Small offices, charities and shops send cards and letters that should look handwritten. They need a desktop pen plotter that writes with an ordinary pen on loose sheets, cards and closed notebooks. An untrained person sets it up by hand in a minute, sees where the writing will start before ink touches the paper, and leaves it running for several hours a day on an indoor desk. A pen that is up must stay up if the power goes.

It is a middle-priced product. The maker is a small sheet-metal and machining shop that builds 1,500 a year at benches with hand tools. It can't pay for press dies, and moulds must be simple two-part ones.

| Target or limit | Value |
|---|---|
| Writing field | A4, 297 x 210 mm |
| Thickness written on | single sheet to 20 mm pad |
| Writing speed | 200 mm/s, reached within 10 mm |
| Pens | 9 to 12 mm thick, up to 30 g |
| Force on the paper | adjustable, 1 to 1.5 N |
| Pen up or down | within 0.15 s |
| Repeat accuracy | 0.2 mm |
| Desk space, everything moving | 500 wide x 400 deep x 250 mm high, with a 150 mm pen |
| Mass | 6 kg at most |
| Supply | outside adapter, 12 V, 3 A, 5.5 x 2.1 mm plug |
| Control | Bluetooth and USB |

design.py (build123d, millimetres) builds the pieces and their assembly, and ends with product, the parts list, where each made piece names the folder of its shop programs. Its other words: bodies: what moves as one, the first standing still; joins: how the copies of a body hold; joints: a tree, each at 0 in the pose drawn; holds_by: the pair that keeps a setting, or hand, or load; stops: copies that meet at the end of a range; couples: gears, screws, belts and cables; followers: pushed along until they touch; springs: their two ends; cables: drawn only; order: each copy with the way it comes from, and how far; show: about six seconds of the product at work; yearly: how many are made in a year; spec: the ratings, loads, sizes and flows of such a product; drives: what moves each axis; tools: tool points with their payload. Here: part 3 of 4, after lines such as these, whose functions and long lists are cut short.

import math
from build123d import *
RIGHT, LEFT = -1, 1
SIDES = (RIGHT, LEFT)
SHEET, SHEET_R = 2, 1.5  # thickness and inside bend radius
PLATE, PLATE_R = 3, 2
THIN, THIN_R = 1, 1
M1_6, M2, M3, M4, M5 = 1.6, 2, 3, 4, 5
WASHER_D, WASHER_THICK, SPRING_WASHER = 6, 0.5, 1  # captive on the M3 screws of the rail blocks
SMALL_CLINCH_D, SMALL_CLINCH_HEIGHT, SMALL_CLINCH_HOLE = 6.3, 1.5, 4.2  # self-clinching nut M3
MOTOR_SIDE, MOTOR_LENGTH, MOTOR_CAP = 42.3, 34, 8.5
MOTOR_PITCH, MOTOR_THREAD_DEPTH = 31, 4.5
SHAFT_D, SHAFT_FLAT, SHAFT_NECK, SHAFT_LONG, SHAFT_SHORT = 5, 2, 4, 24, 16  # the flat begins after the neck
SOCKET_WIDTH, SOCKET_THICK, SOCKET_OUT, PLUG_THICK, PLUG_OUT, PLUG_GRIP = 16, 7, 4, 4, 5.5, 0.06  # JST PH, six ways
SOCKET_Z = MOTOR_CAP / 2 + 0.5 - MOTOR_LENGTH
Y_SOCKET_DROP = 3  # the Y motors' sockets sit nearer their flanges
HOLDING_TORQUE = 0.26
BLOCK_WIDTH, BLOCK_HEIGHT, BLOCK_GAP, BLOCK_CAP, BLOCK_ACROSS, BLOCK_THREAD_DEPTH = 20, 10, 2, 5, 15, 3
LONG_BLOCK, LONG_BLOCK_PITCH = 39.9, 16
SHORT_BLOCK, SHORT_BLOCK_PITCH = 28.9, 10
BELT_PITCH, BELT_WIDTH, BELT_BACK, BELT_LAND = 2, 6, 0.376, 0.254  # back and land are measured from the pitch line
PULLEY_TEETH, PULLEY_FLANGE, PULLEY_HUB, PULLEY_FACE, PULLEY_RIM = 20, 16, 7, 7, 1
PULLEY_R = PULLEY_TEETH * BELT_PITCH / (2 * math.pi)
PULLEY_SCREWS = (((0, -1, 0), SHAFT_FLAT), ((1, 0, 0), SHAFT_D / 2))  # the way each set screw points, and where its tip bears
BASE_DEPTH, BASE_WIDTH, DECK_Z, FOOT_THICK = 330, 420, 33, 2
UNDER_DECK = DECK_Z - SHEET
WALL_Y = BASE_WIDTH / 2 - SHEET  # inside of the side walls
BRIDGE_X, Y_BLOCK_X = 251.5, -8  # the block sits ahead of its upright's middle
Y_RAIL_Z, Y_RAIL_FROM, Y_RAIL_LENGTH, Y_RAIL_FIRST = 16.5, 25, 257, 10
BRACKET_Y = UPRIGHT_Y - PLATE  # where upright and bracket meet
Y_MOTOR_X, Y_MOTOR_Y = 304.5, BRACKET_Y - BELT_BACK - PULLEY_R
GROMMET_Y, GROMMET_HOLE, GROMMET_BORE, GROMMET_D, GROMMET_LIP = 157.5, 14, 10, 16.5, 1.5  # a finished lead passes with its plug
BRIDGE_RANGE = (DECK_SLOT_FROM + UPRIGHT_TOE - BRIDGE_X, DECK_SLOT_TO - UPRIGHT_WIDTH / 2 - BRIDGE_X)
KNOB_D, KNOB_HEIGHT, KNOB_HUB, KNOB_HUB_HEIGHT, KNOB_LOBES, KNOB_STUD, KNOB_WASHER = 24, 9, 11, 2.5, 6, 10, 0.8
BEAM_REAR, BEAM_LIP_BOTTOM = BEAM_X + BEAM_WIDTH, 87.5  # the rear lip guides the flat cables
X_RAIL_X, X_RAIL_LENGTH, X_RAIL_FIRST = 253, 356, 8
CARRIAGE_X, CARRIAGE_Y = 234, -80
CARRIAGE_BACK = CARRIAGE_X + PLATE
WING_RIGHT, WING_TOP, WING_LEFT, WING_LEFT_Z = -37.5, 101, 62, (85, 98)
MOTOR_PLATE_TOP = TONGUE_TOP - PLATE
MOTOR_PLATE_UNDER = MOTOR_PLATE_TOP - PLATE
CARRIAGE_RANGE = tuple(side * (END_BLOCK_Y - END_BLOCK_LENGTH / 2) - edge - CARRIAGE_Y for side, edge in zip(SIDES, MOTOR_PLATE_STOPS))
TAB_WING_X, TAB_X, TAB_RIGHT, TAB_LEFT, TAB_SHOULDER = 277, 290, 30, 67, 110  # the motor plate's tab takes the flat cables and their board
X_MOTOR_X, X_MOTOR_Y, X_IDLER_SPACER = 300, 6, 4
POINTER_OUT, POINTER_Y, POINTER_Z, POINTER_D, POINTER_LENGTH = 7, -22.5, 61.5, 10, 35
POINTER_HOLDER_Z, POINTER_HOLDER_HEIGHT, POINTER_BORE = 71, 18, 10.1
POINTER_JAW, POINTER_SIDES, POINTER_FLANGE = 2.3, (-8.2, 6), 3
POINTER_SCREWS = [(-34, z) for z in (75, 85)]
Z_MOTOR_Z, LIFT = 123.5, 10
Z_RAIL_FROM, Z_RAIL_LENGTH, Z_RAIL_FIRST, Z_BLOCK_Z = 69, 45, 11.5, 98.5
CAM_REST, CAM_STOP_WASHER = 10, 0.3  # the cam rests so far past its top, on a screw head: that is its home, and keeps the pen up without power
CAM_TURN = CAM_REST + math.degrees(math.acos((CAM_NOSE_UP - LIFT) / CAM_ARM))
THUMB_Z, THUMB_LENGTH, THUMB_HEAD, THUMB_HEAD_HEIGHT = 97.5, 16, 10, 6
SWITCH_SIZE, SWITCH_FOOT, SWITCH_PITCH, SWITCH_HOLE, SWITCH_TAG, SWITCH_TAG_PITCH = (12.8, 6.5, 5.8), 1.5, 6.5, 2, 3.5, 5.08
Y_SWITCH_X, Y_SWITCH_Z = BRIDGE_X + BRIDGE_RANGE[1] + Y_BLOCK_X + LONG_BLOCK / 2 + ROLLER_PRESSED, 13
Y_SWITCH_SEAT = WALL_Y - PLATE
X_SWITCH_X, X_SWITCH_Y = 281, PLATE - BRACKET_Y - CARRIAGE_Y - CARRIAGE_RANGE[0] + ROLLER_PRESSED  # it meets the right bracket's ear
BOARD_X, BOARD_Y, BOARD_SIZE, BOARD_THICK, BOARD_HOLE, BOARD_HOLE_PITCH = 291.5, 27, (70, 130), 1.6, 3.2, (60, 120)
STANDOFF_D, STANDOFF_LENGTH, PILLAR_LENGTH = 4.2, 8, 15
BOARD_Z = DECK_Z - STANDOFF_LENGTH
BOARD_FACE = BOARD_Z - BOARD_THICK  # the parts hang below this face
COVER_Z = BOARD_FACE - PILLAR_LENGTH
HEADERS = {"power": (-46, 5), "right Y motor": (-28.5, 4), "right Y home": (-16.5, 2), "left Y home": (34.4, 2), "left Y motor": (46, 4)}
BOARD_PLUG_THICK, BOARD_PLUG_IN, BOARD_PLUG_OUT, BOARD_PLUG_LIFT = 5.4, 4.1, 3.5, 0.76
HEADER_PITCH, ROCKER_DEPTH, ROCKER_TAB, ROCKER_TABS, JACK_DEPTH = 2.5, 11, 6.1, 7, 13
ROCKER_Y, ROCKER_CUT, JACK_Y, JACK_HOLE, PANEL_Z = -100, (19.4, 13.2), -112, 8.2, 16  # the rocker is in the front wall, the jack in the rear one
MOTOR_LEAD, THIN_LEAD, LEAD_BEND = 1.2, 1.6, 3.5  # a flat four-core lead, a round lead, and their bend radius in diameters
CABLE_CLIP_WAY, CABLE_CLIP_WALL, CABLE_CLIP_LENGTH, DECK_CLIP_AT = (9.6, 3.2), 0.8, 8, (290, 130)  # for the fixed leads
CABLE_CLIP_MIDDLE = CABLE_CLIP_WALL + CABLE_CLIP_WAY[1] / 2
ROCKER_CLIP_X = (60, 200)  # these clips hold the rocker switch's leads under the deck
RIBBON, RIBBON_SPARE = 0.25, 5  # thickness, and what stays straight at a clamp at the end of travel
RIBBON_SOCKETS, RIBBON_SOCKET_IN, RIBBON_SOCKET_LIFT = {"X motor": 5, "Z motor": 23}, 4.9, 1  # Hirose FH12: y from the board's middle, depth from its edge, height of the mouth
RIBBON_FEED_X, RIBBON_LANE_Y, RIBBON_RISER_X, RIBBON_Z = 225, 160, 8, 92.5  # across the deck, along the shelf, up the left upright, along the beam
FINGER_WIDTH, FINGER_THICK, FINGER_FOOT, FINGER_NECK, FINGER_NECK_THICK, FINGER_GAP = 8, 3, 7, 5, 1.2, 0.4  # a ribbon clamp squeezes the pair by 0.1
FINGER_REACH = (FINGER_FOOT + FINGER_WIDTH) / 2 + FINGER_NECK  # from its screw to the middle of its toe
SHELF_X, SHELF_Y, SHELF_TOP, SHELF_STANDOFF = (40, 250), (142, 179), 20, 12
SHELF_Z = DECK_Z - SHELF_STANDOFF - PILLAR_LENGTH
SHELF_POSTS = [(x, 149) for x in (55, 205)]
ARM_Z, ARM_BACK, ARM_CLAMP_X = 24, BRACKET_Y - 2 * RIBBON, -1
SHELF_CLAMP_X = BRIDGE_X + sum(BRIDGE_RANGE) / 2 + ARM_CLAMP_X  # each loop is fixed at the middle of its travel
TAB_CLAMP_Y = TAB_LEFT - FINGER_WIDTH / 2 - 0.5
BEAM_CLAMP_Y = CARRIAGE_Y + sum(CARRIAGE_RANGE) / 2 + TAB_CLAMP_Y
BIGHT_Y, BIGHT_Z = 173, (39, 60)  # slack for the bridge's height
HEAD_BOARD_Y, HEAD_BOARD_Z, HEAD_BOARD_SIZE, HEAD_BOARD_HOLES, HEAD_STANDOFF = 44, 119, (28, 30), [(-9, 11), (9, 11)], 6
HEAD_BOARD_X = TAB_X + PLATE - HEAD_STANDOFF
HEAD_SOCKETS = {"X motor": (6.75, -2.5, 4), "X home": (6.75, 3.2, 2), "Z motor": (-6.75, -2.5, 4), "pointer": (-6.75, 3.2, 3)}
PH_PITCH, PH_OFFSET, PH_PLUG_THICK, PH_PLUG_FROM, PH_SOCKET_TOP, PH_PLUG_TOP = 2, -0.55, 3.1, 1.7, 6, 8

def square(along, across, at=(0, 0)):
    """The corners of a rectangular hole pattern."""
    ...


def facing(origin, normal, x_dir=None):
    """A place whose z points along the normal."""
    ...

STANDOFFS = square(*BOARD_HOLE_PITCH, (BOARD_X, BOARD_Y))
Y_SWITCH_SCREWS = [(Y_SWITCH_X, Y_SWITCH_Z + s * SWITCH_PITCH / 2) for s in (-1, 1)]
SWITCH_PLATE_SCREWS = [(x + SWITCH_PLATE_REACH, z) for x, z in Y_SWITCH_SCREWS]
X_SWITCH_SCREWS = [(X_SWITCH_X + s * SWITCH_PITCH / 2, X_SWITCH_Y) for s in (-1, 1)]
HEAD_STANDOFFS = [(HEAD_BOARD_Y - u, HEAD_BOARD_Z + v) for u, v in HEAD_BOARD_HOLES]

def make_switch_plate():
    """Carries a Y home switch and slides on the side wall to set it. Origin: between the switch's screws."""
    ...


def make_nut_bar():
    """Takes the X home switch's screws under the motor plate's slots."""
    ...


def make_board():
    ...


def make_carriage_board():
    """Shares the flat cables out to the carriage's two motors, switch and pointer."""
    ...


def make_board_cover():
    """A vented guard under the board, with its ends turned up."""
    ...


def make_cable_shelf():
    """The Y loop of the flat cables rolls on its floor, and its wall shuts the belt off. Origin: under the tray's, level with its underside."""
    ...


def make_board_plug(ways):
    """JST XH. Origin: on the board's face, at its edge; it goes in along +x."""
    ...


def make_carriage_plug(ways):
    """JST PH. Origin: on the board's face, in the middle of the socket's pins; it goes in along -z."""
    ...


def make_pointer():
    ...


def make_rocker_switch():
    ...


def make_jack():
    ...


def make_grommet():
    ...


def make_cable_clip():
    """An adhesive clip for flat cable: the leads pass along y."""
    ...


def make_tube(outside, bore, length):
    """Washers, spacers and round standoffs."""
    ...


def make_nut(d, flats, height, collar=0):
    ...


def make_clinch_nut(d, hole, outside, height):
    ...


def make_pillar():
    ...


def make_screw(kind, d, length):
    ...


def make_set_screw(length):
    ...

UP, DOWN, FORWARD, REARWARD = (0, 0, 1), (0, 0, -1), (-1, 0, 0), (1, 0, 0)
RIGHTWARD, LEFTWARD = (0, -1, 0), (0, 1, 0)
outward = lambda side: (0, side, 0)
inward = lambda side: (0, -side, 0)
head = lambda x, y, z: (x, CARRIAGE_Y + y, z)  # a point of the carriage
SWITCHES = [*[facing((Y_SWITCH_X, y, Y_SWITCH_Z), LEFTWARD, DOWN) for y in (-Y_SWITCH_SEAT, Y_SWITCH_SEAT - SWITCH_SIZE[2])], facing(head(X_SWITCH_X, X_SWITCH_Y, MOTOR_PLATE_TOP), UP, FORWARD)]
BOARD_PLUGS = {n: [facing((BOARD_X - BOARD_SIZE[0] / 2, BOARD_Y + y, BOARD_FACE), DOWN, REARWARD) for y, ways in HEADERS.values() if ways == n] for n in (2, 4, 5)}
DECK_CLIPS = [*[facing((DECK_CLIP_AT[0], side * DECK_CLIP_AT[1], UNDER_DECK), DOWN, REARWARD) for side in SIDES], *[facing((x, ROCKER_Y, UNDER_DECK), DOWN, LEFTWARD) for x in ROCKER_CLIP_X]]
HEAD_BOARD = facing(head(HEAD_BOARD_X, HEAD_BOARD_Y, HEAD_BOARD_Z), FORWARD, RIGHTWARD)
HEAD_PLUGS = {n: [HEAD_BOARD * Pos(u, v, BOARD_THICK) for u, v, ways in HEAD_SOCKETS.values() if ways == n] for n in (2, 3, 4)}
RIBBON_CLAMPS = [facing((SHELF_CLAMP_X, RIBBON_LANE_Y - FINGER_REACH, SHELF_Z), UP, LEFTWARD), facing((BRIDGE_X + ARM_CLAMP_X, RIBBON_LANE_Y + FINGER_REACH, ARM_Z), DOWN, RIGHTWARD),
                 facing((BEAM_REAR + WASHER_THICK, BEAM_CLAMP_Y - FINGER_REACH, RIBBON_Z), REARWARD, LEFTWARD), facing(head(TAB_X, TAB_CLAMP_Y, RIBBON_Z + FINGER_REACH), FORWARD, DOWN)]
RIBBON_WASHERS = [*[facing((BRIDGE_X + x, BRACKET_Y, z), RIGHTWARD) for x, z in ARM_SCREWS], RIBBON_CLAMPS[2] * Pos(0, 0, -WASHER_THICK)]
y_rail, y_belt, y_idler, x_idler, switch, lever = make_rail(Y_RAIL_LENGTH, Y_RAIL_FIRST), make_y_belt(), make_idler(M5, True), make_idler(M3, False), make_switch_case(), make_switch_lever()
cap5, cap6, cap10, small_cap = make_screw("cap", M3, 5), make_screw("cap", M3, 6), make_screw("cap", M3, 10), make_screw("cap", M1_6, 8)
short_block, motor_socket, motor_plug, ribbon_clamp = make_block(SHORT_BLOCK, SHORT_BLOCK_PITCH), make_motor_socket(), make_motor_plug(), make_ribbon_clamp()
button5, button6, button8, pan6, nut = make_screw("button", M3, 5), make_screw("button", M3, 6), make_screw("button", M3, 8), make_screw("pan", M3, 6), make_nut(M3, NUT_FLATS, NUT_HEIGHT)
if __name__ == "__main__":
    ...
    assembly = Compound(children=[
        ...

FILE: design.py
        Pos(head(CARRIAGE_X - POINTER_OUT, POINTER_Y, POINTER_Z)) * make_pointer(),  # Pointer-1
        facing(head(CARRIAGE_X - POINTER_OUT, POINTER_Y - POINTER_D / 2 - 3, POINTER_HOLDER_Z + POINTER_HOLDER_HEIGHT / 2), RIGHTWARD) * make_set_screw(3),  # Pointer set screw-1
        *[facing(head(CARRIAGE_X - POINTER_FLANGE, y, z), FORWARD) * button6 for y, z in POINTER_SCREWS],  # Pointer holder screw
        *[place * switch for place in SWITCHES],  # Home switch
        *[place * lever for place in SWITCHES],  # Home switch lever
        *[facing((x, side * (Y_SWITCH_SEAT - SWITCH_SIZE[2]), z), inward(side)) * small_cap for side in SIDES for x, z in Y_SWITCH_SCREWS],  # Switch screw
        *[facing((Y_SWITCH_X, side * WALL_Y, Y_SWITCH_Z), inward(side), REARWARD) * make_switch_plate() for side in SIDES],  # Switch plate
        *[facing((x, side * Y_SWITCH_SEAT, z), inward(side)) * button5 for side in SIDES for x, z in SWITCH_PLATE_SCREWS],  # Switch plate screw
        Pos(head(X_SWITCH_X, X_SWITCH_Y, MOTOR_PLATE_UNDER - PLATE)) * make_nut_bar(),  # Nut bar-1
        *[Pos(head(x, y, MOTOR_PLATE_TOP + SWITCH_SIZE[2])) * make_screw("cap", M1_6, 12) for x, y in X_SWITCH_SCREWS],  # Nut bar screw
        *[facing((x, y, DECK_Z), DOWN) * make_tube(STANDOFF_D, M3, STANDOFF_LENGTH) for x, y in STANDOFFS],  # Standoff
        facing((BOARD_X, BOARD_Y, BOARD_Z), DOWN, REARWARD) * make_board(),  # Board-1
        *[place * make_board_plug(2) for place in BOARD_PLUGS[2]],  # Two-way plug
        *[place * make_board_plug(4) for place in BOARD_PLUGS[4]],  # Four-way plug
        *[place * make_board_plug(5) for place in BOARD_PLUGS[5]],  # Five-way plug
        *[facing(at, DOWN) * make_pillar() for at in [(x, y, BOARD_FACE) for x, y in STANDOFFS] + [(x, y, DECK_Z - SHELF_STANDOFF) for x, y in SHELF_POSTS]],  # Pillar
        Pos(BOARD_X, BOARD_Y, COVER_Z - THIN) * make_board_cover(),  # Board cover-1
        *[facing((x, y, COVER_Z - THIN), DOWN) * button6 for x, y in STANDOFFS],  # Cover screw
        facing((0, ROCKER_Y, PANEL_Z), FORWARD, RIGHTWARD) * make_rocker_switch(),  # Power switch-1
        facing((BASE_DEPTH, JACK_Y, PANEL_Z), REARWARD) * make_jack(),  # Power jack-1
        facing((BASE_DEPTH - SHEET, JACK_Y, PANEL_Z), FORWARD) * make_nut(8, 13, 4),  # Jack nut-1
        *[Pos(Y_MOTOR_X, side * GROMMET_Y, DECK_Z) * make_grommet() for side in SIDES],  # Grommet
        *[place * make_cable_clip() for place in DECK_CLIPS],  # Cable clip
        *[facing((x, y, DECK_Z), DOWN) * make_tube(STANDOFF_D, M3, SHELF_STANDOFF) for x, y in SHELF_POSTS],  # Shelf standoff
        Pos(0, 0, SHELF_Z - THIN) * make_cable_shelf(),  # Cable shelf-1
        *[facing((x, y, SHELF_Z - THIN), DOWN) * button6 for x, y in SHELF_POSTS],  # Shelf screw
        *[place * ribbon_clamp for place in RIBBON_CLAMPS],  # Ribbon clamp
        *[place * Pos(0, 0, FINGER_THICK) * button6 for place in RIBBON_CLAMPS],  # Ribbon clamp screw
        *[place * facing((0, 0, -THIN), DOWN) * make_clinch_nut(M3, SMALL_CLINCH_HOLE, SMALL_CLINCH_D, SMALL_CLINCH_HEIGHT) for place in RIBBON_CLAMPS[:2]],  # Ribbon clamp nut
        *[place * make_tube(WASHER_D, 3.2, WASHER_THICK) for place in RIBBON_WASHERS],  # Ribbon washer
        *[facing(head(TAB_X + PLATE, y, z), FORWARD) * make_tube(STANDOFF_D, M3, HEAD_STANDOFF) for y, z in HEAD_STANDOFFS],  # Carriage standoff
        HEAD_BOARD * make_carriage_board(),  # Carriage board-1
        *[HEAD_BOARD * Pos(u, v, BOARD_THICK) * button6 for u, v in HEAD_BOARD_HOLES],  # Carriage board screw
        *[place * make_carriage_plug(2) for place in HEAD_PLUGS[2]],  # Switch plug
        *[place * make_carriage_plug(3) for place in HEAD_PLUGS[3]],  # Pointer plug
        *[place * make_carriage_plug(4) for place in HEAD_PLUGS[4]],  # Coil plug
    ])


# ---------------------------------------------------------------- product


def copies(name, *numbers):
    """copies("Knob", 4) names Knob-1 to Knob-4; copies("Knob", 3, 4) only the last two."""
    first, last = numbers if len(numbers) == 2 else (1, numbers[0])
    return [f"{name}-{k}" for k in range(first, last + 1)]


def tapped(d, pitch, *ends, male=False):
    return [{"male": male, "d": d, "pitch": pitch, "from": list(a), "to": list(b)} for a, b in ends]


def made(folder, material, finish):
    return {"folder": folder, "material": material, "finish": finish}


def bought(name, material, finish, grams, **more):
    return {"bought": name, "material": material, "finish": finish, "grams": grams, **more}


def standard(name, finish="blackened steel"):
    return {"bought": name, "finish": finish}


def block_threads(pitch):
    return tapped(M3, 0.5, *[((x, y, BLOCK_HEIGHT), (x, y, BLOCK_HEIGHT - BLOCK_THREAD_DEPTH)) for x, y in square(pitch, BLOCK_ACROSS)])


def washer_screw(length, washers, kind, grams):
    return bought(f"button head screw M3 x {length} with captive {kind}", "steel", "blackened steel", grams, threads=tapped(M3, 0.5, ((0, 0, 0), (0, 0, washers - length)), male=True))


def put(names, way, travel=30, **more):
    return {"put": [names] if isinstance(names, str) else names, "from": list(way), "travel": travel, **more}


def spin(name, on, at, axis):
    return {"name": name, "type": "hinge", "on": on, "moves": name, "at": list(at), "axis": list(axis)}

HEADER_X, HEADER_Z = BOARD_X - BOARD_SIZE[0] / 2 - BOARD_PLUG_OUT, BOARD_FACE - BOARD_PLUG_LIFT - BOARD_PLUG_THICK / 2
PLUG_END, SWITCH_TAGS = MOTOR_SIDE / 2 + PLUG_OUT, SWITCH_FOOT + SWITCH_TAG
CLIP_Z, MOTOR_GAP_X = UNDER_DECK - CABLE_CLIP_MIDDLE, CARRIAGE_BACK + MOTOR_LENGTH + 2


def cable(d, *corners, finish="black rubber"):
    """Straight runs between (body, corner, bend radius), rounded at each corner."""
    points = [Vector(at) for _, at, _ in corners]
    ways = [(b - a).normalized() for a, b in zip(points, points[1:])]
    through = []
    for (body, _, radius), at, before, after in zip(corners, points, ways[:1] + ways, ways + ways[-1:]):
        cut = radius * math.tan(math.radians(before.get_angle(after)) / 2)
        for point, way in ((at - before * cut, before), (at + after * cut, after)):
            if not through or math.dist(point, through[-1][1]) > 0.05:
                through.append([body, list(point), list(way)])
    return {"d": d, "finish": finish, "through": through}


def lead(d, body, *points, **more):
    """A lead that stays on one body."""
    return cable(d, *[(body, at, LEAD_BEND * d) for at in points], **more)


def header(name, aside=0):
    return HEADER_X, BOARD_Y + HEADERS[name][0] + aside, HEADER_Z


def loop_legs(travel):
    """How far the straight legs of a rolling loop reach past the mean of its two clamps."""
    return FINGER_WIDTH / 2 + (travel[1] - travel[0]) / 4 + RIBBON_SPARE


def ribbon(name, layer):
    """One flat cable from board to board, 1 m long, with its contacts on opposite sides: pin 1 meets pin 1. What is spare is folded flat under the deck.

    It is bonded along the deck, the shelf, the arm, the left bracket and the beam's lip, and clamped at both ends of each rolling loop.
    Its five square turns are 45 degree folds, at which the two cables change places."""
    near = (layer + 0.5) * RIBBON  # from the face that the pair lies on
    far, fold = 2 * RIBBON - near, 4 * RIBBON
    start_x, start_y, start_z = BOARD_X - BOARD_SIZE[0] / 2, BOARD_Y + RIBBON_SOCKETS[name], BOARD_FACE - RIBBON_SOCKET_LIFT
    riser, end_y, end_x, end_z = BRIDGE_X + RIBBON_RISER_X, HEAD_BOARD_Y - HEAD_SOCKETS[name][0], HEAD_BOARD_X - BOARD_THICK - RIBBON_SOCKET_LIFT, HEAD_BOARD_Z - HEAD_BOARD_SIZE[1] / 2
    y_radius, x_radius = (ARM_Z - SHELF_Z) / 2 - near, (TAB_X - BEAM_REAR) / 2 - RIBBON - far
    y_nose = (SHELF_CLAMP_X + BRIDGE_X + ARM_CLAMP_X) / 2 - loop_legs(BRIDGE_RANGE) - y_radius
    x_nose = (BEAM_CLAMP_Y + CARRIAGE_Y + TAB_CLAMP_Y) / 2 + loop_legs(CARRIAGE_RANGE) + x_radius
    hairpin_y, hairpin_r, lip = BEAM_CLAMP_Y - FINGER_REACH + FINGER_FOOT / 2 + near, fold + RIBBON - near, BEAM_REAR + near
    return cable(
        RIBBON, ("frame", (start_x + RIBBON_SOCKET_IN / 2, start_y, start_z), 0), ("frame", (start_x - 5, start_y, start_z), 5),
        ("frame", (start_x - 18, start_y, UNDER_DECK - near), 5), ("frame", (RIBBON_FEED_X, start_y, UNDER_DECK - near), fold),
        ("frame", (RIBBON_FEED_X, SHELF_Y[0] - 25, UNDER_DECK - near), 8), ("frame", (RIBBON_FEED_X, SHELF_Y[0] + 5, SHELF_Z + far), 8),
        ("frame", (RIBBON_FEED_X, RIBBON_LANE_Y, SHELF_Z + near), fold),
        ("frame", (y_nose, RIBBON_LANE_Y, SHELF_Z + near), y_radius), ("frame", (y_nose, RIBBON_LANE_Y, ARM_Z - near), y_radius),  # the Y loop
        ("uprights", (riser, RIBBON_LANE_Y, ARM_Z - near), fold), ("uprights", (riser, ARM_BACK + far, ARM_Z - far), THIN + THIN_R + far),
        ("uprights", (riser, ARM_BACK + far, BIGHT_Z[0] + far), 3 + far), ("uprights", (riser, BIGHT_Y + far, BIGHT_Z[0] + far), 8 - far),
        ("beam", (riser, BIGHT_Y + far, BIGHT_Z[1] - far), 8 - far), ("beam", (riser, BRACKET_Y - PLATE - near, BIGHT_Z[1] - far), 5 - near),
        ("beam", (riser, BRACKET_Y - PLATE - near, RIBBON_Z), fold), ("beam", (lip, BRACKET_Y - PLATE - far, RIBBON_Z), SHEET - far),
        ("beam", (lip, hairpin_y, RIBBON_Z), hairpin_r), ("beam", (lip + 2 * hairpin_r, hairpin_y, RIBBON_Z), hairpin_r),  # turned back under the clamp's neck
        ("beam", (lip + 2 * hairpin_r, hairpin_y + 2, RIBBON_Z), fold), ("beam", (BEAM_REAR + 2 * RIBBON + far, BEAM_CLAMP_Y - FINGER_WIDTH / 2, RIBBON_Z), fold),
        ("beam", (BEAM_REAR + 2 * RIBBON + far, x_nose, RIBBON_Z), x_radius), ("beam", (TAB_X - far, x_nose, RIBBON_Z), x_radius),  # the X loop
        ("carriage", head(TAB_X - far, end_y, RIBBON_Z), fold), ("carriage", head(TAB_X - far, end_y, end_z - 8), 2),
        ("carriage", head(end_x, end_y, end_z - 2), 2), ("carriage", head(end_x, end_y, end_z + RIBBON_SOCKET_IN / 2), 0))


def carriage_leads():
    """From the carriage board through the gap between the two motors."""
    def from_board(name, d, out, *points):
        u, v, _ = HEAD_SOCKETS[name]
        x, y, z = HEAD_BOARD_X - BOARD_THICK - PH_PLUG_TOP, HEAD_BOARD_Y - u, HEAD_BOARD_Z + v + PH_OFFSET
        return lead(d, "carriage", *[head(*at) for at in ((x + 1, y, z), (x - out, y, z), *points)])

    mouth, turn, level = MOTOR_SIDE / 2 + 3, PLUG_END + LEAD_BEND * MOTOR_LEAD, WING_TOP + 7
    x_plug_z, z_plug_x, tag_x, tag_z = MOTOR_PLATE_TOP - SOCKET_Z, CARRIAGE_BACK - SOCKET_Z, X_SWITCH_X - SWITCH_TAG_PITCH, MOTOR_PLATE_TOP + SWITCH_SIZE[2] / 2
    pointer_x, over = CARRIAGE_X - POINTER_OUT, Z_MOTOR_Z + 5
    return [
        from_board("X motor", MOTOR_LEAD, 4.4, (MOTOR_GAP_X, X_MOTOR_Y - turn, x_plug_z), (X_MOTOR_X, X_MOTOR_Y - turn, x_plug_z), (X_MOTOR_X, X_MOTOR_Y - PLUG_END, x_plug_z)),
        from_board("Z motor", MOTOR_LEAD, 9, (MOTOR_GAP_X - 4.5, HEAD_BOARD_Y - 8, over), (MOTOR_GAP_X + 2, mouth, over), (MOTOR_GAP_X + 2, -turn, Z_MOTOR_Z), (z_plug_x, -turn, Z_MOTOR_Z), (z_plug_x, -PLUG_END, Z_MOTOR_Z)),
        from_board("X home", MOTOR_LEAD, 6.5, (tag_x, mouth, Z_MOTOR_Z - 2), (tag_x, X_SWITCH_Y + SWITCH_TAGS + 4.5, Z_MOTOR_Z - 2), (tag_x, X_SWITCH_Y + SWITCH_TAGS + 4.5, tag_z), (tag_x, X_SWITCH_Y + SWITCH_TAGS, tag_z)),
        from_board("pointer", THIN_LEAD, 13, (MOTOR_GAP_X - 8, HEAD_BOARD_Y - 8, level), (MOTOR_GAP_X, mouth, level), (MOTOR_GAP_X, POINTER_Y - 1, level), (pointer_x, POINTER_Y - 1, level),
                   (pointer_x, POINTER_Y - 1, POINTER_Z + POINTER_LENGTH)),
    ]


def deck_leads(side, name):
    """One side's motor lead and home lead: under the deck through a clip, then up through the grommet, or round behind the pulley."""
    def to_clip(part, lane, aside):
        start, x = header(f"{name} Y {part}"), DECK_CLIP_AT[0] + aside
        return start, (HEADER_X - lane, start[1], HEADER_Z), (HEADER_X - lane, side * (DECK_CLIP_AT[1] - 24 + lane / 4), CLIP_Z), (x, side * (DECK_CLIP_AT[1] - 17 + lane / 4), CLIP_Z), (x, side * (DECK_CLIP_AT[1] + 8), CLIP_Z)

    plug_y, plug_z, grommet = side * (Y_MOTOR_Y - PLUG_END), DECK_Z - SOCKET_Z - Y_SOCKET_DROP, side * (GROMMET_Y - 0.5)
    behind, tag_y, tag_z = Y_MOTOR_X + PULLEY_FLANGE, side * (Y_SWITCH_SEAT - SWITCH_SIZE[2] / 2), Y_SWITCH_Z - SWITCH_TAG_PITCH
    return [
        lead(MOTOR_LEAD, "frame", *to_clip("motor", 13, 2), (Y_MOTOR_X - 6, grommet - side * 8, HEADER_Z), (Y_MOTOR_X, grommet, HEADER_Z), (Y_MOTOR_X, grommet, plug_z), (Y_MOTOR_X, plug_y, plug_z)),
        lead(MOTOR_LEAD, "frame", *to_clip("home", 18, -3), (Y_MOTOR_X - 12, grommet - side * 4, Y_SWITCH_Z), (behind, grommet + side * 10, tag_z), (behind, tag_y, tag_z), (Y_SWITCH_X + SWITCH_TAGS, tag_y, tag_z)),
    ]


def power_leads():
    """Jack to switch and switch to board, both through the clips under the deck, and the return from the board to the jack."""
    jack_x, tab_x, lane_x = BASE_DEPTH - JACK_DEPTH, ROCKER_DEPTH + ROCKER_TAB, HEADER_X - 6
    front, rear = ROCKER_CLIP_X[0] - 12, ROCKER_CLIP_X[1] + 12
    plus, minus = header("power", 2 * HEADER_PITCH), header("power", -2 * HEADER_PITCH)

    def to_switch(side):
        y = ROCKER_Y + side * ROCKER_TABS / 2
        return (rear, y, CLIP_Z), (front, y, CLIP_Z), (tab_x + 8, y, PANEL_Z), (tab_x, y, PANEL_Z)

    return [  # the first two pass below the right Y leads before they rise to the deck
        lead(THIN_LEAD, "frame", (jack_x, JACK_Y - 1.5, PANEL_Z), (rear + 18, JACK_Y - 1.5, PANEL_Z), *to_switch(RIGHT), finish="red plastic"),
        lead(THIN_LEAD, "frame", plus, (lane_x, plus[1], HEADER_Z), (rear + 13, plus[1] - 16, PANEL_Z), *to_switch(LEFT), finish="red plastic"),
        lead(THIN_LEAD, "frame", minus, (lane_x, minus[1], HEADER_Z), (lane_x, JACK_Y + 1.5, PANEL_Z), (jack_x, JACK_Y + 1.5, PANEL_Z)),
    ]


STEEL, BLACK, ALUMINIUM, ANODISED = "steel DC01", "#1c1e24 paint", "aluminium 6061-T6", "black anodised"
NEMA = "NEMA 17 stepper motor, 42 x 34, D shaft 5 x {} with a long flat, 0.26 N m, 1.3 A, with socket"
MGN = "profile rail and carriage miniature 9, {}, {} long"
Y_GUIDE, X_GUIDE, Z_GUIDE = MGN.format("long", Y_RAIL_LENGTH), MGN.format("standard", X_RAIL_LENGTH), MGN.format("standard", Z_RAIL_LENGTH)
XY_STEPPER, Z_STEPPER = NEMA.format(SHAFT_LONG), NEMA.format(SHAFT_SHORT)
MOTOR_THREADS = tapped(M3, 0.5, *[((x, y, 0), (x, y, -MOTOR_THREAD_DEPTH)) for x, y in square(MOTOR_PITCH, MOTOR_PITCH)])
TOOTHED_IDLER, SMOOTH_IDLER = "GT2 idler pulley, 20 teeth, two ball bearings, bore 5", "GT2 idler pulley, smooth 12, two ball bearings, bore 3"
GEL_PEN, PAPER_CLIP, MICROSWITCH = "retractable gel pen 0.5", "clipboard wire clip 120 with spring", "subminiature microswitch 12.8 x 6.5 x 5.8 with roller lever, 3 A 125 V"
PEN_PARTS = [f"Pen {part}-1" for part in ("refill", "cone", "grip", "collar", "barrel", "band", "cap", "button")]
HOMES = {"right Y home": ("frame", "Y block-1"), "left Y home": ("frame", "Y block-2"), "X home": ("carriage", "Right bracket-1")}  # where each switch sits, and what trips it
X_BELT_RUNS = ["X belt right run-1", "X belt left run-1"]
BELT_PULL = HOLDING_TORQUE * 1000 / PULLEY_R  # N at standstill; half of it is used in motion
TURN_PER_MM = 360 / (PULLEY_TEETH * BELT_PITCH)
pulley_parts = lambda k: [f"Pulley-{k}", *copies("Pulley set screw", 2 * k - 1, 2 * k)]


def y_slide_parts(k):
    """What rides on one Y block."""
    arm = ["Cable arm-1", "Ribbon clamp nut-2", *copies("Ribbon washer", 2), *copies("Arm screw", 2)] if k == 2 else []
    return [f"Y block-{k}", f"Upright-{k}", *copies("Upright screw", 4 * k - 3, 4 * k), f"Belt clamp-{k}", *copies("Belt clamp screw", 2 * k - 1, 2 * k), *arm]


def y_side_steps(k, side):
    """One side's guide is built on the bench with its upright and belt, and goes up into the tray as one. The belt is slack until the idler is in, and gives way to the driver."""
    arm = [{"group": "arm", "steps": [put("Cable arm-1", UP), put("Ribbon clamp nut-2", UP, 8)]}, put(copies("Ribbon washer", 2), RIGHTWARD, 10), put("@arm", RIGHTWARD, 20),
           put(copies("Arm screw", 2), RIGHTWARD, 45)] if side == LEFT else []
    return [
        {"group": f"Y guide {k}", "steps": [put([f"Y rail-{k}", f"Y block-{k}"], UP), put(f"Upright-{k}", inward(side), 12), put(copies("Upright screw", 4 * k - 3, 4 * k), inward(side), 12),
                                           put(f"Y belt-{k}", inward(side), 20), {"put": [f"Belt clamp-{k}"], "path": [[0, -side * 4, 0], [0, 0, -30]]},
                                           put(copies("Belt clamp screw", 2 * k - 1, 2 * k), inward(side), 20), *arm]},
        put(f"@Y guide {k}", DOWN, 110),
        put(copies("Y rail screw", 8 * k - 7, 8 * k - 2), inward(side), 35),
        put(copies("Y rail screw", 8 * k - 1, 8 * k), inward(side), 35, aside={name: [-50, 0, 0] for name in y_slide_parts(k)}),
        {"group": f"Y drive {k}", "steps": [put([f"Y motor-{k}", f"Y motor shaft-{k}", f"Y motor socket-{k}"], UP), put(f"Pulley-{k}", DOWN),
                                           put(f"Pulley set screw-{2 * k - 1}", inward(side), 10), put(f"Pulley set screw-{2 * k}", (-side, 0, 0), 10)]},
        put(f"@Y drive {k}", UP, 40),
        put(copies("Y motor screw", 4 * k - 3, 4 * k), DOWN, 40),
        {"group": f"Y home {k}", "steps": [put(f"Switch plate-{k}", UP), put([f"Home switch-{k}", f"Home switch lever-{k}"], inward(side), 10),
                                          put(copies("Switch screw", 2 * k - 1, 2 * k), inward(side), 12)]},
        put(f"@Y home {k}", DOWN, 25),
        put(copies("Switch plate screw", 2 * k - 1, 2 * k), inward(side), 35),
        put(f"Y idler screw-{k}", UP, 35),
        put(f"Y idler spacer-{k}", DOWN, 35),
        put([f"Y idler-{k}", f"Y idler core-{k}"], DOWN, 25),
        put(f"Y idler nut-{k}", DOWN, 15),
    ]


def ribbon_clamp_steps(k, way):
    return [put(f"Ribbon clamp-{k}", way, 12), put(f"Ribbon clamp screw-{k}", way, 12)]


BASE_STEPS = [
    put("Base tray-1", UP),
    put(copies("Standoff", 4) + copies("Shelf standoff", 2), UP, 15),
    put(copies("Grommet", 2), UP, 10),
    *y_side_steps(1, RIGHT), *y_side_steps(2, LEFT),
    put("Power jack-1", REARWARD, 20),
    put("Jack nut-1", FORWARD, 15),
    put("Power switch-1", FORWARD, 25),
    put("Board-1", DOWN, 30),
    put(copies("Pillar", 6), DOWN, 30),
    put([*copies("Two-way plug", 2), *copies("Four-way plug", 2), "Five-way plug-1"], FORWARD, 10),
    put("Motor plug-3", LEFTWARD, 10),
    put("Motor plug-4", RIGHTWARD, 10),
    put(copies("Cable clip", 4), DOWN, 35),
    *ribbon_clamp_steps(2, DOWN),
    {"group": "shelf", "steps": [put("Cable shelf-1", UP), put("Ribbon clamp nut-1", DOWN, 8), *ribbon_clamp_steps(1, UP)]},
    put("@shelf", DOWN, 25),
    put(copies("Shelf screw", 2), DOWN, 15),
    put("Board cover-1", DOWN, 20),
    put(copies("Cover screw", 4), DOWN, 20),
    put(copies("Foot", 4), DOWN, 15),
    put(["Bed sheet-1", "Name plate-1"], UP, 20),
    put(["Paper clip base-1", "Paper clip lever-1"], UP, 20),
    put(copies("Clip screw", 2), UP, 15),
    put(copies("Clip nut", 2), DOWN, 35),
]
HEAD_STEPS = [
    put("Carriage plate-1", UP),
    put(["Z motor-1", "Z motor shaft-1", "Z motor socket-1"], REARWARD, 50),
    put(copies("Z motor screw", 4), FORWARD, 20),
    put(["Z rail-1", "Z block-1"], FORWARD, 20),
    put("Z rail screw-1", FORWARD, 20),
    put("Z rail screw-2", FORWARD, 20, aside={"Z block-1": [0, 0, -15.5]}),
    put(["Stop spacer-1", "Cam stop washer-1"], FORWARD, 20),
    put(["Stop screw-1", "Cam stop screw-1"], FORWARD, 20),
    put("Cam-1", FORWARD, 20),
    put("Cam set screw-1", (0, -math.cos(math.radians(CAM_REST)), -math.sin(math.radians(CAM_REST))), 25),
    put("Spring lever-1", FORWARD, 20),
    put("Lower spring screw-1", FORWARD, 20),
    {"group": "pen slide", "steps": [put("Pen plate-1", UP), put("Shoe-1", REARWARD, 10), put(copies("Shoe screw", 2), REARWARD, 12),
                                     {"group": "spring post", "steps": [put("Upper spring screw-1", UP), put("Spring nut-1", FORWARD, 10)]}, put("@spring post", REARWARD, 12)]},
    put("@pen slide", FORWARD, 25),
    put(copies("Pen plate screw", 4), FORWARD, 10),
    put("Pen spring-1", RIGHTWARD, 30),  # hooked from the open side, with the lever turned up; then its hooks are pinched shut
    put("Pointer holder-1", RIGHTWARD, 25),
    put(copies("Pointer holder screw", 2), FORWARD, 20),
    put("Pointer-1", DOWN, 40),
    put("Pointer set screw-1", RIGHTWARD, 12),
    put("Pen holder-1", FORWARD, 10),
    put(["Lower holder screw-1", "Upper holder screw-1"], FORWARD, 40),
]
X_DRIVE_STEPS = [
    put("Motor plate-1", UP),
    put(copies("Spring pin", 3, 4), UP, 10),
    put(copies("Carriage standoff", 2), REARWARD, 10),
    put("Carriage board-1", FORWARD, 20),
    put(copies("Carriage board screw", 2), FORWARD, 15),
    put(["Home switch-3", "Home switch lever-3"], UP, 15),
    put("Nut bar-1", DOWN, 10),
    put(copies("Nut bar screw", 2), UP, 15),
    put(["X motor-1", "X motor shaft-1", "X motor socket-1"], UP, 60),
    put(copies("X motor screw", 4), DOWN, 30),
    put("Pulley-3", DOWN, 25),
    put("Pulley set screw-5", RIGHTWARD, 10),
    put("Pulley set screw-6", REARWARD, 10),
]


def beam_end_steps(k, name, side):
    """The end block hangs on its pin while the bracket is screwed on."""
    return [
        {"group": f"{name} end", "steps": [put(f"End block-{k}", UP), put(f"Spring pin-{k}", UP, 10)]},
        put(f"@{name} end", DOWN, 40),
        {"group": f"{name} hanger", "steps": [put(f"{name} bracket-1", UP), put(copies("Knob nut", 2 * k - 1, 2 * k), inward(side), 8)]},
        put(f"@{name} hanger", outward(side), 25),
        put(copies("Beam screw", 2 * k - 1, 2 * k), UP, 15),
    ]


def x_idler_steps(k):
    """The idler and its spacer are stacked on their screw, which then goes in with them."""
    return [{"group": f"X idler {k}", "steps": [put(f"X idler screw-{k}", DOWN), put([f"X idler-{k}", f"X idler core-{k}"], UP, 20), put(f"X idler spacer-{k}", UP, 15)]}, put(f"@X idler {k}", DOWN, 25)]


BRIDGE_STEPS = [
    put("Beam-1", UP),
    put(["X rail-1", "X block-1"], DOWN, 30),
    put([name for name in copies("X rail screw", 10) if name != "X rail screw-2"], DOWN, 30),
    put("X rail screw-2", DOWN, 30, aside={"X block-1": [0, -25, 0]}),
    *beam_end_steps(1, "Right", RIGHT), *beam_end_steps(2, "Left", LEFT),
    {"group": "head", "steps": HEAD_STEPS},
    put("@head", FORWARD, 45),
    put(copies("Tongue screw", 2), DOWN, 25),
    {"group": "X drive", "steps": X_DRIVE_STEPS},
    put("@X drive", DOWN, 80),
    put(copies("Carriage screw", 2), DOWN, 20),
    *x_idler_steps(1), *x_idler_steps(2),
    {"put": [*X_BELT_RUNS, "X belt loop-1"], "in_place": "threaded"},
    put(copies("Belt plate", 2), REARWARD, 20),
    put(copies("Belt plate screw", 4), REARWARD, 20),
    put(copies("Motor plug", 2), RIGHTWARD, 10),
    put(["Switch plug-1", "Pointer plug-1", *copies("Coil plug", 2)], FORWARD, 10),
]

STROKES = [((90, -70), (90, -120)), ((90, -95), (60, -95)), ((60, -70), (60, -120)), ((40, -120), (40, -90)), ((30, -130), (100, -130))]
WRITING_SPEED, LIFT_SECONDS = 160, 0.12


def writing():
    moves, here = [], (0, 0)

    def go(to):
        moves.append({"move": {"X travel": to[0], "Y travel": to[1]}, "seconds": round(max(0.2, math.dist(here, to) / WRITING_SPEED), 2)})
        return to

    for start, end in STROKES:
        here = go(start)
        moves.append({"move": {"lift cam": CAM_TURN}, "seconds": LIFT_SECONDS})
        here = go(end)
        moves.append({"move": {"lift cam": 0}, "seconds": LIFT_SECONDS})
    go((0, 0))
    return moves


product = {
    "name": "Handwriting machine",
    "yearly": 1500,
    "pieces": {
        "Base tray": made("base_tray", STEEL, BLACK),
        "Bed sheet": made("bed_sheet", "PC", "#8f8c96 plastic"),
        "Name plate": made("name_plate", "PC", "#50545c plastic"),
        "Foot": made("foot", "rubber NBR", "black rubber"),
        "Upright": made("upright", STEEL, BLACK),
        "Right bracket": made("right_bracket", STEEL, BLACK),
        "Left bracket": made("left_bracket", STEEL, BLACK),
        "Beam": made("beam", STEEL, BLACK),
        "End block": made("end_block", ALUMINIUM, ANODISED),
        "Belt plate": made("belt_plate", STEEL, BLACK),
        "Belt clamp": made("belt_clamp", ALUMINIUM, "aluminium"),
        "Carriage plate": made("carriage_plate", STEEL, BLACK),
        "Motor plate": made("motor_plate", STEEL, BLACK),
        "Switch plate": made("switch_plate", STEEL, BLACK),
        "Nut bar": made("nut_bar", STEEL, BLACK),
        "Pen plate": made("pen_plate", ALUMINIUM, ANODISED),
        "Cam": made("cam", "brass C360", "brass"),
        "Shoe": made("shoe", "acetal (POM)", "black plastic"),
        "Spring lever": made("spring_lever", STEEL, BLACK),
        "Pen spring": made("pen_spring", "spring steel", "blackened steel"),
        "Pen holder": made("pen_holder", ALUMINIUM, ANODISED),
        "Pointer holder": made("pointer_holder", ALUMINIUM, ANODISED),
        "Board": made("board", "FR4", "green plastic"),
        "Board cover": made("board_cover", STEEL, BLACK),
        "Carriage board": made("carriage_board", "FR4", "green plastic"),
        "Cable shelf": made("cable_shelf", STEEL, BLACK),
        "Cable arm": made("cable_arm", STEEL, BLACK),
        "Ribbon clamp": made("ribbon_clamp", "PA6", "black plastic"),
        "Y motor": bought(XY_STEPPER, "laminated steel", BLACK, 205, threads=MOTOR_THREADS),
        "Y motor shaft": bought(XY_STEPPER, "stainless steel 303", "ground steel", 9),
        "Y motor socket": bought(XY_STEPPER, "PA6", "white plastic", 0.5),
        "X motor": bought(XY_STEPPER, "laminated steel", BLACK, 205, threads=MOTOR_THREADS),
        "X motor shaft": bought(XY_STEPPER, "stainless steel 303", "ground steel", 9),
        "X motor socket": bought(XY_STEPPER, "PA6", "white plastic", 0.5),
        "Z motor": bought(Z_STEPPER, "laminated steel", BLACK, 205, threads=MOTOR_THREADS),
        "Z motor shaft": bought(Z_STEPPER, "stainless steel 303", "ground steel", 8),
        "Z motor socket": bought(Z_STEPPER, "PA6", "white plastic", 0.5),
        "Motor plug": bought("JST PHR-6 cable plug, 2 A", "PA6", "white plastic", 0.3),
        "Two-way plug": bought("JST XHP-2 cable plug, 3 A", "PA6", "white plastic", 0.2),
        "Four-way plug": bought("JST XHP-4 cable plug, 3 A", "PA6", "white plastic", 0.35),
        "Five-way plug": bought("JST XHP-5 cable plug, 3 A", "PA6", "white plastic", 0.4),
        "Switch plug": bought("JST PHR-2 cable plug, 2 A", "PA6", "white plastic", 0.1),
        "Pointer plug": bought("JST PHR-3 cable plug, 2 A", "PA6", "white plastic", 0.15),
        "Coil plug": bought("JST PHR-4 cable plug, 2 A", "PA6", "white plastic", 0.2),
        "Y rail": bought(Y_GUIDE, "bearing steel", "ground steel", 97),
        "Y block": bought(Y_GUIDE, "bearing steel", "ground steel", 26, threads=block_threads(LONG_BLOCK_PITCH)),
        "X rail": bought(X_GUIDE, "bearing steel", "ground steel", 135),
        "X block": bought(X_GUIDE, "bearing steel", "ground steel", 16, threads=block_threads(SHORT_BLOCK_PITCH)),
        "Z rail": bought(Z_GUIDE, "bearing steel", "ground steel", 17),
        "Z block": bought(Z_GUIDE, "bearing steel", "ground steel", 16, threads=block_threads(SHORT_BLOCK_PITCH)),
        "Pulley": bought("timing pulley GT2, 20 teeth, 6 mm belt, bore 5", "aluminium 6061", "aluminium", 6,
                         threads=tapped(M3, 0.5, *[[Vector(way) * r + Vector(0, 0, PULLEY_HUB / 2) for r in (SHAFT_D / 2, PULLEY_FLANGE / 2)] for way, _ in PULLEY_SCREWS])),
        "Pulley set screw": standard("ISO4026 M3x4"),
        "Y idler": bought(TOOTHED_IDLER, "aluminium 6061", "aluminium", 3),
        "Y idler core": bought(TOOTHED_IDLER, "bearing steel", "ground steel", 1.5),
        "X idler": bought(SMOOTH_IDLER, "aluminium 6061", "aluminium", 3),
        "X idler core": bought(SMOOTH_IDLER, "bearing steel", "ground steel", 1),
        "Y belt": bought("timing belt GT2, 6 wide, endless, 616 long", "rubber", "black rubber", 4.6, flexible=True),
        **{f"X belt {part}": bought("timing belt GT2, 6 wide, open, 461 long", "rubber", "black rubber", grams, flexible=True) for part, grams in (("right run", 0.8), ("loop", 0.8), ("left run", 1.9))},
        "Knob": bought("star knob 24, M4x10 stud", "PA6-GF30", "black plastic", 4.5, threads=tapped(M4, 0.7, ((0, 0, 0), (0, 0, -KNOB_STUD)), male=True)),
        "Knob washer": standard("ISO7089 M4", "zinc steel"),
        "Knob nut": standard("CLINCH M4"),
        "Thumb screw": bought("knurled thumb screw M4 x 16, head 10", "steel", "blackened steel", 5, threads=tapped(M4, 0.7, ((0, 0, 0), (0, 0, -THUMB_LENGTH)), male=True)),
        "Pen refill": bought(GEL_PEN, "PP", "#c8ccd2 plastic", 2.5),
        "Pen cone": bought(GEL_PEN, "brass", "chrome", 2),
        "Pen grip": bought(GEL_PEN, "TPE", "black rubber", 2.5),
        "Pen collar": bought(GEL_PEN, "ABS", "chrome", 0.4),
        "Pen barrel": bought(GEL_PEN, "PC", "clear", 1.6),
        "Pen band": bought(GEL_PEN, "ABS", "chrome", 0.4),
        "Pen cap": bought(GEL_PEN, "ABS", "black plastic", 4),
        "Pen button": bought(GEL_PEN, "ABS", "chrome", 0.2),
        "Pointer": bought("laser pointer module 10 x 35, 650 nm, under 1 mW, 3.3 V 20 mA", "brass", "chrome", 11),
        "Paper clip base": bought(PAPER_CLIP, "steel", "black paint", 24),
        "Paper clip lever": bought(PAPER_CLIP, "steel", "black paint", 7),
        "Home switch": bought(MICROSWITCH, "PBT", "black plastic", 0.5),
        "Home switch lever": bought(MICROSWITCH, "stainless steel 301", "stainless steel", 0.2),
        "Power switch": {"bought": "SWITCH rocker"},
        "Power jack": {"bought": "JACK 5.5x2.1"},
        "Jack nut": standard("ISO4035 M8x1", "nickel"),
        "Grommet": bought("rubber grommet for a 14 mm hole, 14 x 10, 2 mm panel", "rubber", "black rubber", 0.9, flexible=True),
        "Cable clip": bought("self-adhesive flat cable clip, 10 wide", "PA6", "black plastic", 0.3),
        "Standoff": standard(f"STANDOFF M3x{STANDOFF_LENGTH}"),
        "Shelf standoff": standard(f"STANDOFF M3x{SHELF_STANDOFF}"),
        "Carriage standoff": standard(f"STANDOFF M3x{HEAD_STANDOFF}"),
        "Spring pin": bought("slotted spring pin ISO 8752 2.5 x 6, heavy duty", "spring steel", "blackened steel", 0.14),
        "Pillar": bought("brass hexagon pillar M3, 15 long, with a 6 mm stud", "brass", "brass", 3.2,
                         threads=tapped(M3, 0.5, ((0, 0, 0), (0, 0, -6)), male=True) + tapped(M3, 0.5, ((0, 0, PILLAR_LENGTH), (0, 0, PILLAR_LENGTH - 7)))),
        "Y idler spacer": bought("aluminium round spacer M5 x 10, plain, outside 10", "aluminium 6061", "aluminium", 1.5),
        "X idler spacer": bought("aluminium round spacer M3 x 4, plain, outside 5", "aluminium 6061", "aluminium", 0.13),
        "Stop spacer": bought("aluminium round spacer M3 x 3, plain, outside 5", "aluminium 6061", "aluminium", 0.1),
        "Y idler screw": standard("ISO7380 M5x30"),
        "Y idler nut": standard("ISO7040 M5", "zinc steel"),
        "X idler screw": standard("ISO7380 M3x16"),
        "Clip screw": standard("ISO7380 M3x5"),
        "Clip nut": standard("ISO4032 M3"),
        "Y motor screw": standard("ISO4762 M3x6"),
        "X motor screw": standard("ISO4762 M3x6"),
        "Z motor screw": standard("ISO7045 M3x6", "zinc steel"),
        # The screws of the Y and X rails hold by four threads in 2 mm sheet and end flush; they are tightened to 0.4 N m.
        "Y rail screw": standard("ISO4762 M3x5"),
        "X rail screw": standard("ISO4762 M3x5"),
        "Z rail screw": standard("ISO4762 M3x6"),
        # The MGN9 blocks are tapped 3 deep; the washers keep their screws 0.5 off the floor.
        "Upright screw": washer_screw(6, WASHER_THICK, "washer", 0.6),
        "Belt clamp screw": standard("ISO7380 M3x6"),
        "Beam screw": standard("ISO4762 M3x10"),
        "Belt plate screw": standard("ISO7380 M3x6"),
        "Arm screw": standard("ISO7380 M3x5"),
        "Tongue screw": washer_screw(6, WASHER_THICK, "washer", 0.6),
        "Carriage screw": washer_screw(10, WASHER_THICK + SPRING_WASHER, "spring and plain washer", 0.9),
        "Cam set screw": standard("ISO4026 M3x3"),
        "Cam stop screw": standard("ISO4762 M2x3"),
        "Cam stop washer": standard("ISO7089 M2"),
        "Stop screw": standard("ISO4762 M3x6"),
        "Pen plate screw": washer_screw(6, WASHER_THICK, "washer", 0.6),
        "Shoe screw": standard("ISO7380 M3x8"),
        "Lower spring screw": standard("ISO7380 M3x5"),
        "Upper spring screw": standard("ISO7380 M3x10"),
        "Spring nut": standard("ISO4032 M3"),
        "Lower holder screw": standard("ISO7380 M3x8"),
        "Upper holder screw": standard("ISO7380 M3x12"),
        "Pointer set screw": standard("ISO4026 M3x3"),
        "Pointer holder screw": standard("ISO7380 M3x6"),
        "Switch screw": standard("ISO4762 M1.6x8"),
        "Switch plate screw": standard("ISO7380 M3x5"),
        "Nut bar screw": standard("ISO4762 M1.6x12"),
        "Cover screw": standard("ISO7380 M3x6"),
        "Shelf screw": standard("ISO7380 M3x6"),
        "Carriage board screw": standard("ISO7380 M3x6"),
        "Ribbon clamp screw": standard("ISO7380 M3x6"),
        "Ribbon clamp nut": standard("CLINCH M3"),
        "Ribbon washer": bought("small plain washer for M3, 3.2 x 6 x 0.5", "steel", "blackened steel", 0.08),
    },
    "bodies": {
        "frame": ["Base tray-1"],
        "uprights": [*y_slide_parts(1), *y_slide_parts(2), "Ribbon clamp-2", "Ribbon clamp screw-2"],
        "beam": ["Beam-1", "Right bracket-1", "Left bracket-1", "X rail-1", *X_BELT_RUNS, *copies("Knob", 4), *copies("Knob washer", 4), *copies("End block", 2), *copies("Spring pin", 2),
                 *copies("Knob nut", 4), *copies("Beam screw", 4), *copies("X rail screw", 10), *copies("Belt plate", 2), *copies("Belt plate screw", 4), "Ribbon washer-3", "Ribbon clamp-3", "Ribbon clamp screw-3"],
        "carriage": ["Carriage plate-1", "Motor plate-1", "X block-1", "X belt loop-1", "X motor-1", "X motor socket-1", "Z motor-1", "Z motor socket-1", "Z rail-1", "Stop screw-1", "Lower spring screw-1", "Pen spring-1",
                     "Pointer holder-1", "Pointer-1", "Pointer set screw-1", "Home switch-3", *copies("Tongue screw", 2), *copies("Carriage screw", 2), *copies("X motor screw", 4), *copies("Z motor screw", 4),
                     *copies("X idler core", 2), *copies("X idler spacer", 2), *copies("X idler screw", 2), *copies("Motor plug", 2), *copies("Z rail screw", 2), *copies("Spring pin", 3, 4),
                     *copies("Pointer holder screw", 2), "Nut bar-1", *copies("Nut bar screw", 2), "Spring lever-1", "Stop spacer-1", "Cam stop screw-1", "Cam stop washer-1", "Ribbon clamp-4", "Ribbon clamp screw-4",
                     "Carriage board-1", *copies("Carriage standoff", 2), *copies("Carriage board screw", 2), "Switch plug-1", "Pointer plug-1", *copies("Coil plug", 2)],
        "pen slide": ["Pen plate-1", "Z block-1", "Shoe-1", "Upper spring screw-1", "Spring nut-1", "Pen holder-1", "Lower holder screw-1", "Upper holder screw-1", "Thumb screw-1",
                      *copies("Pen plate screw", 4), *copies("Shoe screw", 2), *PEN_PARTS],
        "lift cam": ["Z motor shaft-1", "Cam-1", "Cam set screw-1"],
        "right Y rotor": ["Y motor shaft-1", *pulley_parts(1)],
        "left Y rotor": ["Y motor shaft-2", *pulley_parts(2)],
        "X rotor": ["X motor shaft-1", *pulley_parts(3)],
        "right Y idler": ["Y idler-1"],
        "left Y idler": ["Y idler-2"],
        "right X idler": ["X idler-1"],
        "left X idler": ["X idler-2"],
        **{name: [f"Home switch lever-{k}"] for k, name in enumerate(HOMES, 1)},
        "paper clip": ["Paper clip lever-1"],
    },
    # Set screws, and all other screws but the hand screws and those with a lock nut, go in with medium threadlocker, which isn't listed
    "joins": [
        ["Bed sheet-1", "Base tray-1", "glue"], ["Name plate-1", "Base tray-1", "glue"], ["Power switch-1", "Base tray-1", "snap"],
        *[[name, "Base tray-1", "glue"] for name in copies("Foot", 4)],
        *[[name, "Base tray-1", "press"] for name in copies("Standoff", 4) + copies("Shelf standoff", 2)],
        *[[name, "Base tray-1", "snap"] for name in copies("Grommet", 2)],
        *[[f"Knob nut-{k}", "Right bracket-1" if k <= 2 else "Left bracket-1", "press"] for k in range(1, 5)],
        ["Ribbon clamp nut-1", "Cable shelf-1", "press"], ["Ribbon clamp nut-2", "Cable arm-1", "press"],
        *[[name, "Motor plate-1", "press"] for name in copies("Carriage standoff", 2)],
        *[[f"Spring pin-{k}", piece, "press"] for k in (1, 2) for piece in (f"End block-{k}", "Beam-1")],
        *[[f"Spring pin-{k}", piece, "press"] for k in (3, 4) for piece in ("Motor plate-1", "Carriage plate-1")],
        *[[name, "Base tray-1", "glue"] for name in copies("Cable clip", 4)],
        # The plugs' friction lock, which a hand undoes
        *[[f"Motor plug-{k}", socket, "press"] for k, socket in enumerate(("X motor socket-1", "Z motor socket-1", *copies("Y motor socket", 2)), 1)],
        *[[name, "Carriage board-1", "press"] for name in ("Switch plug-1", "Pointer plug-1", *copies("Coil plug", 2))],
    ],
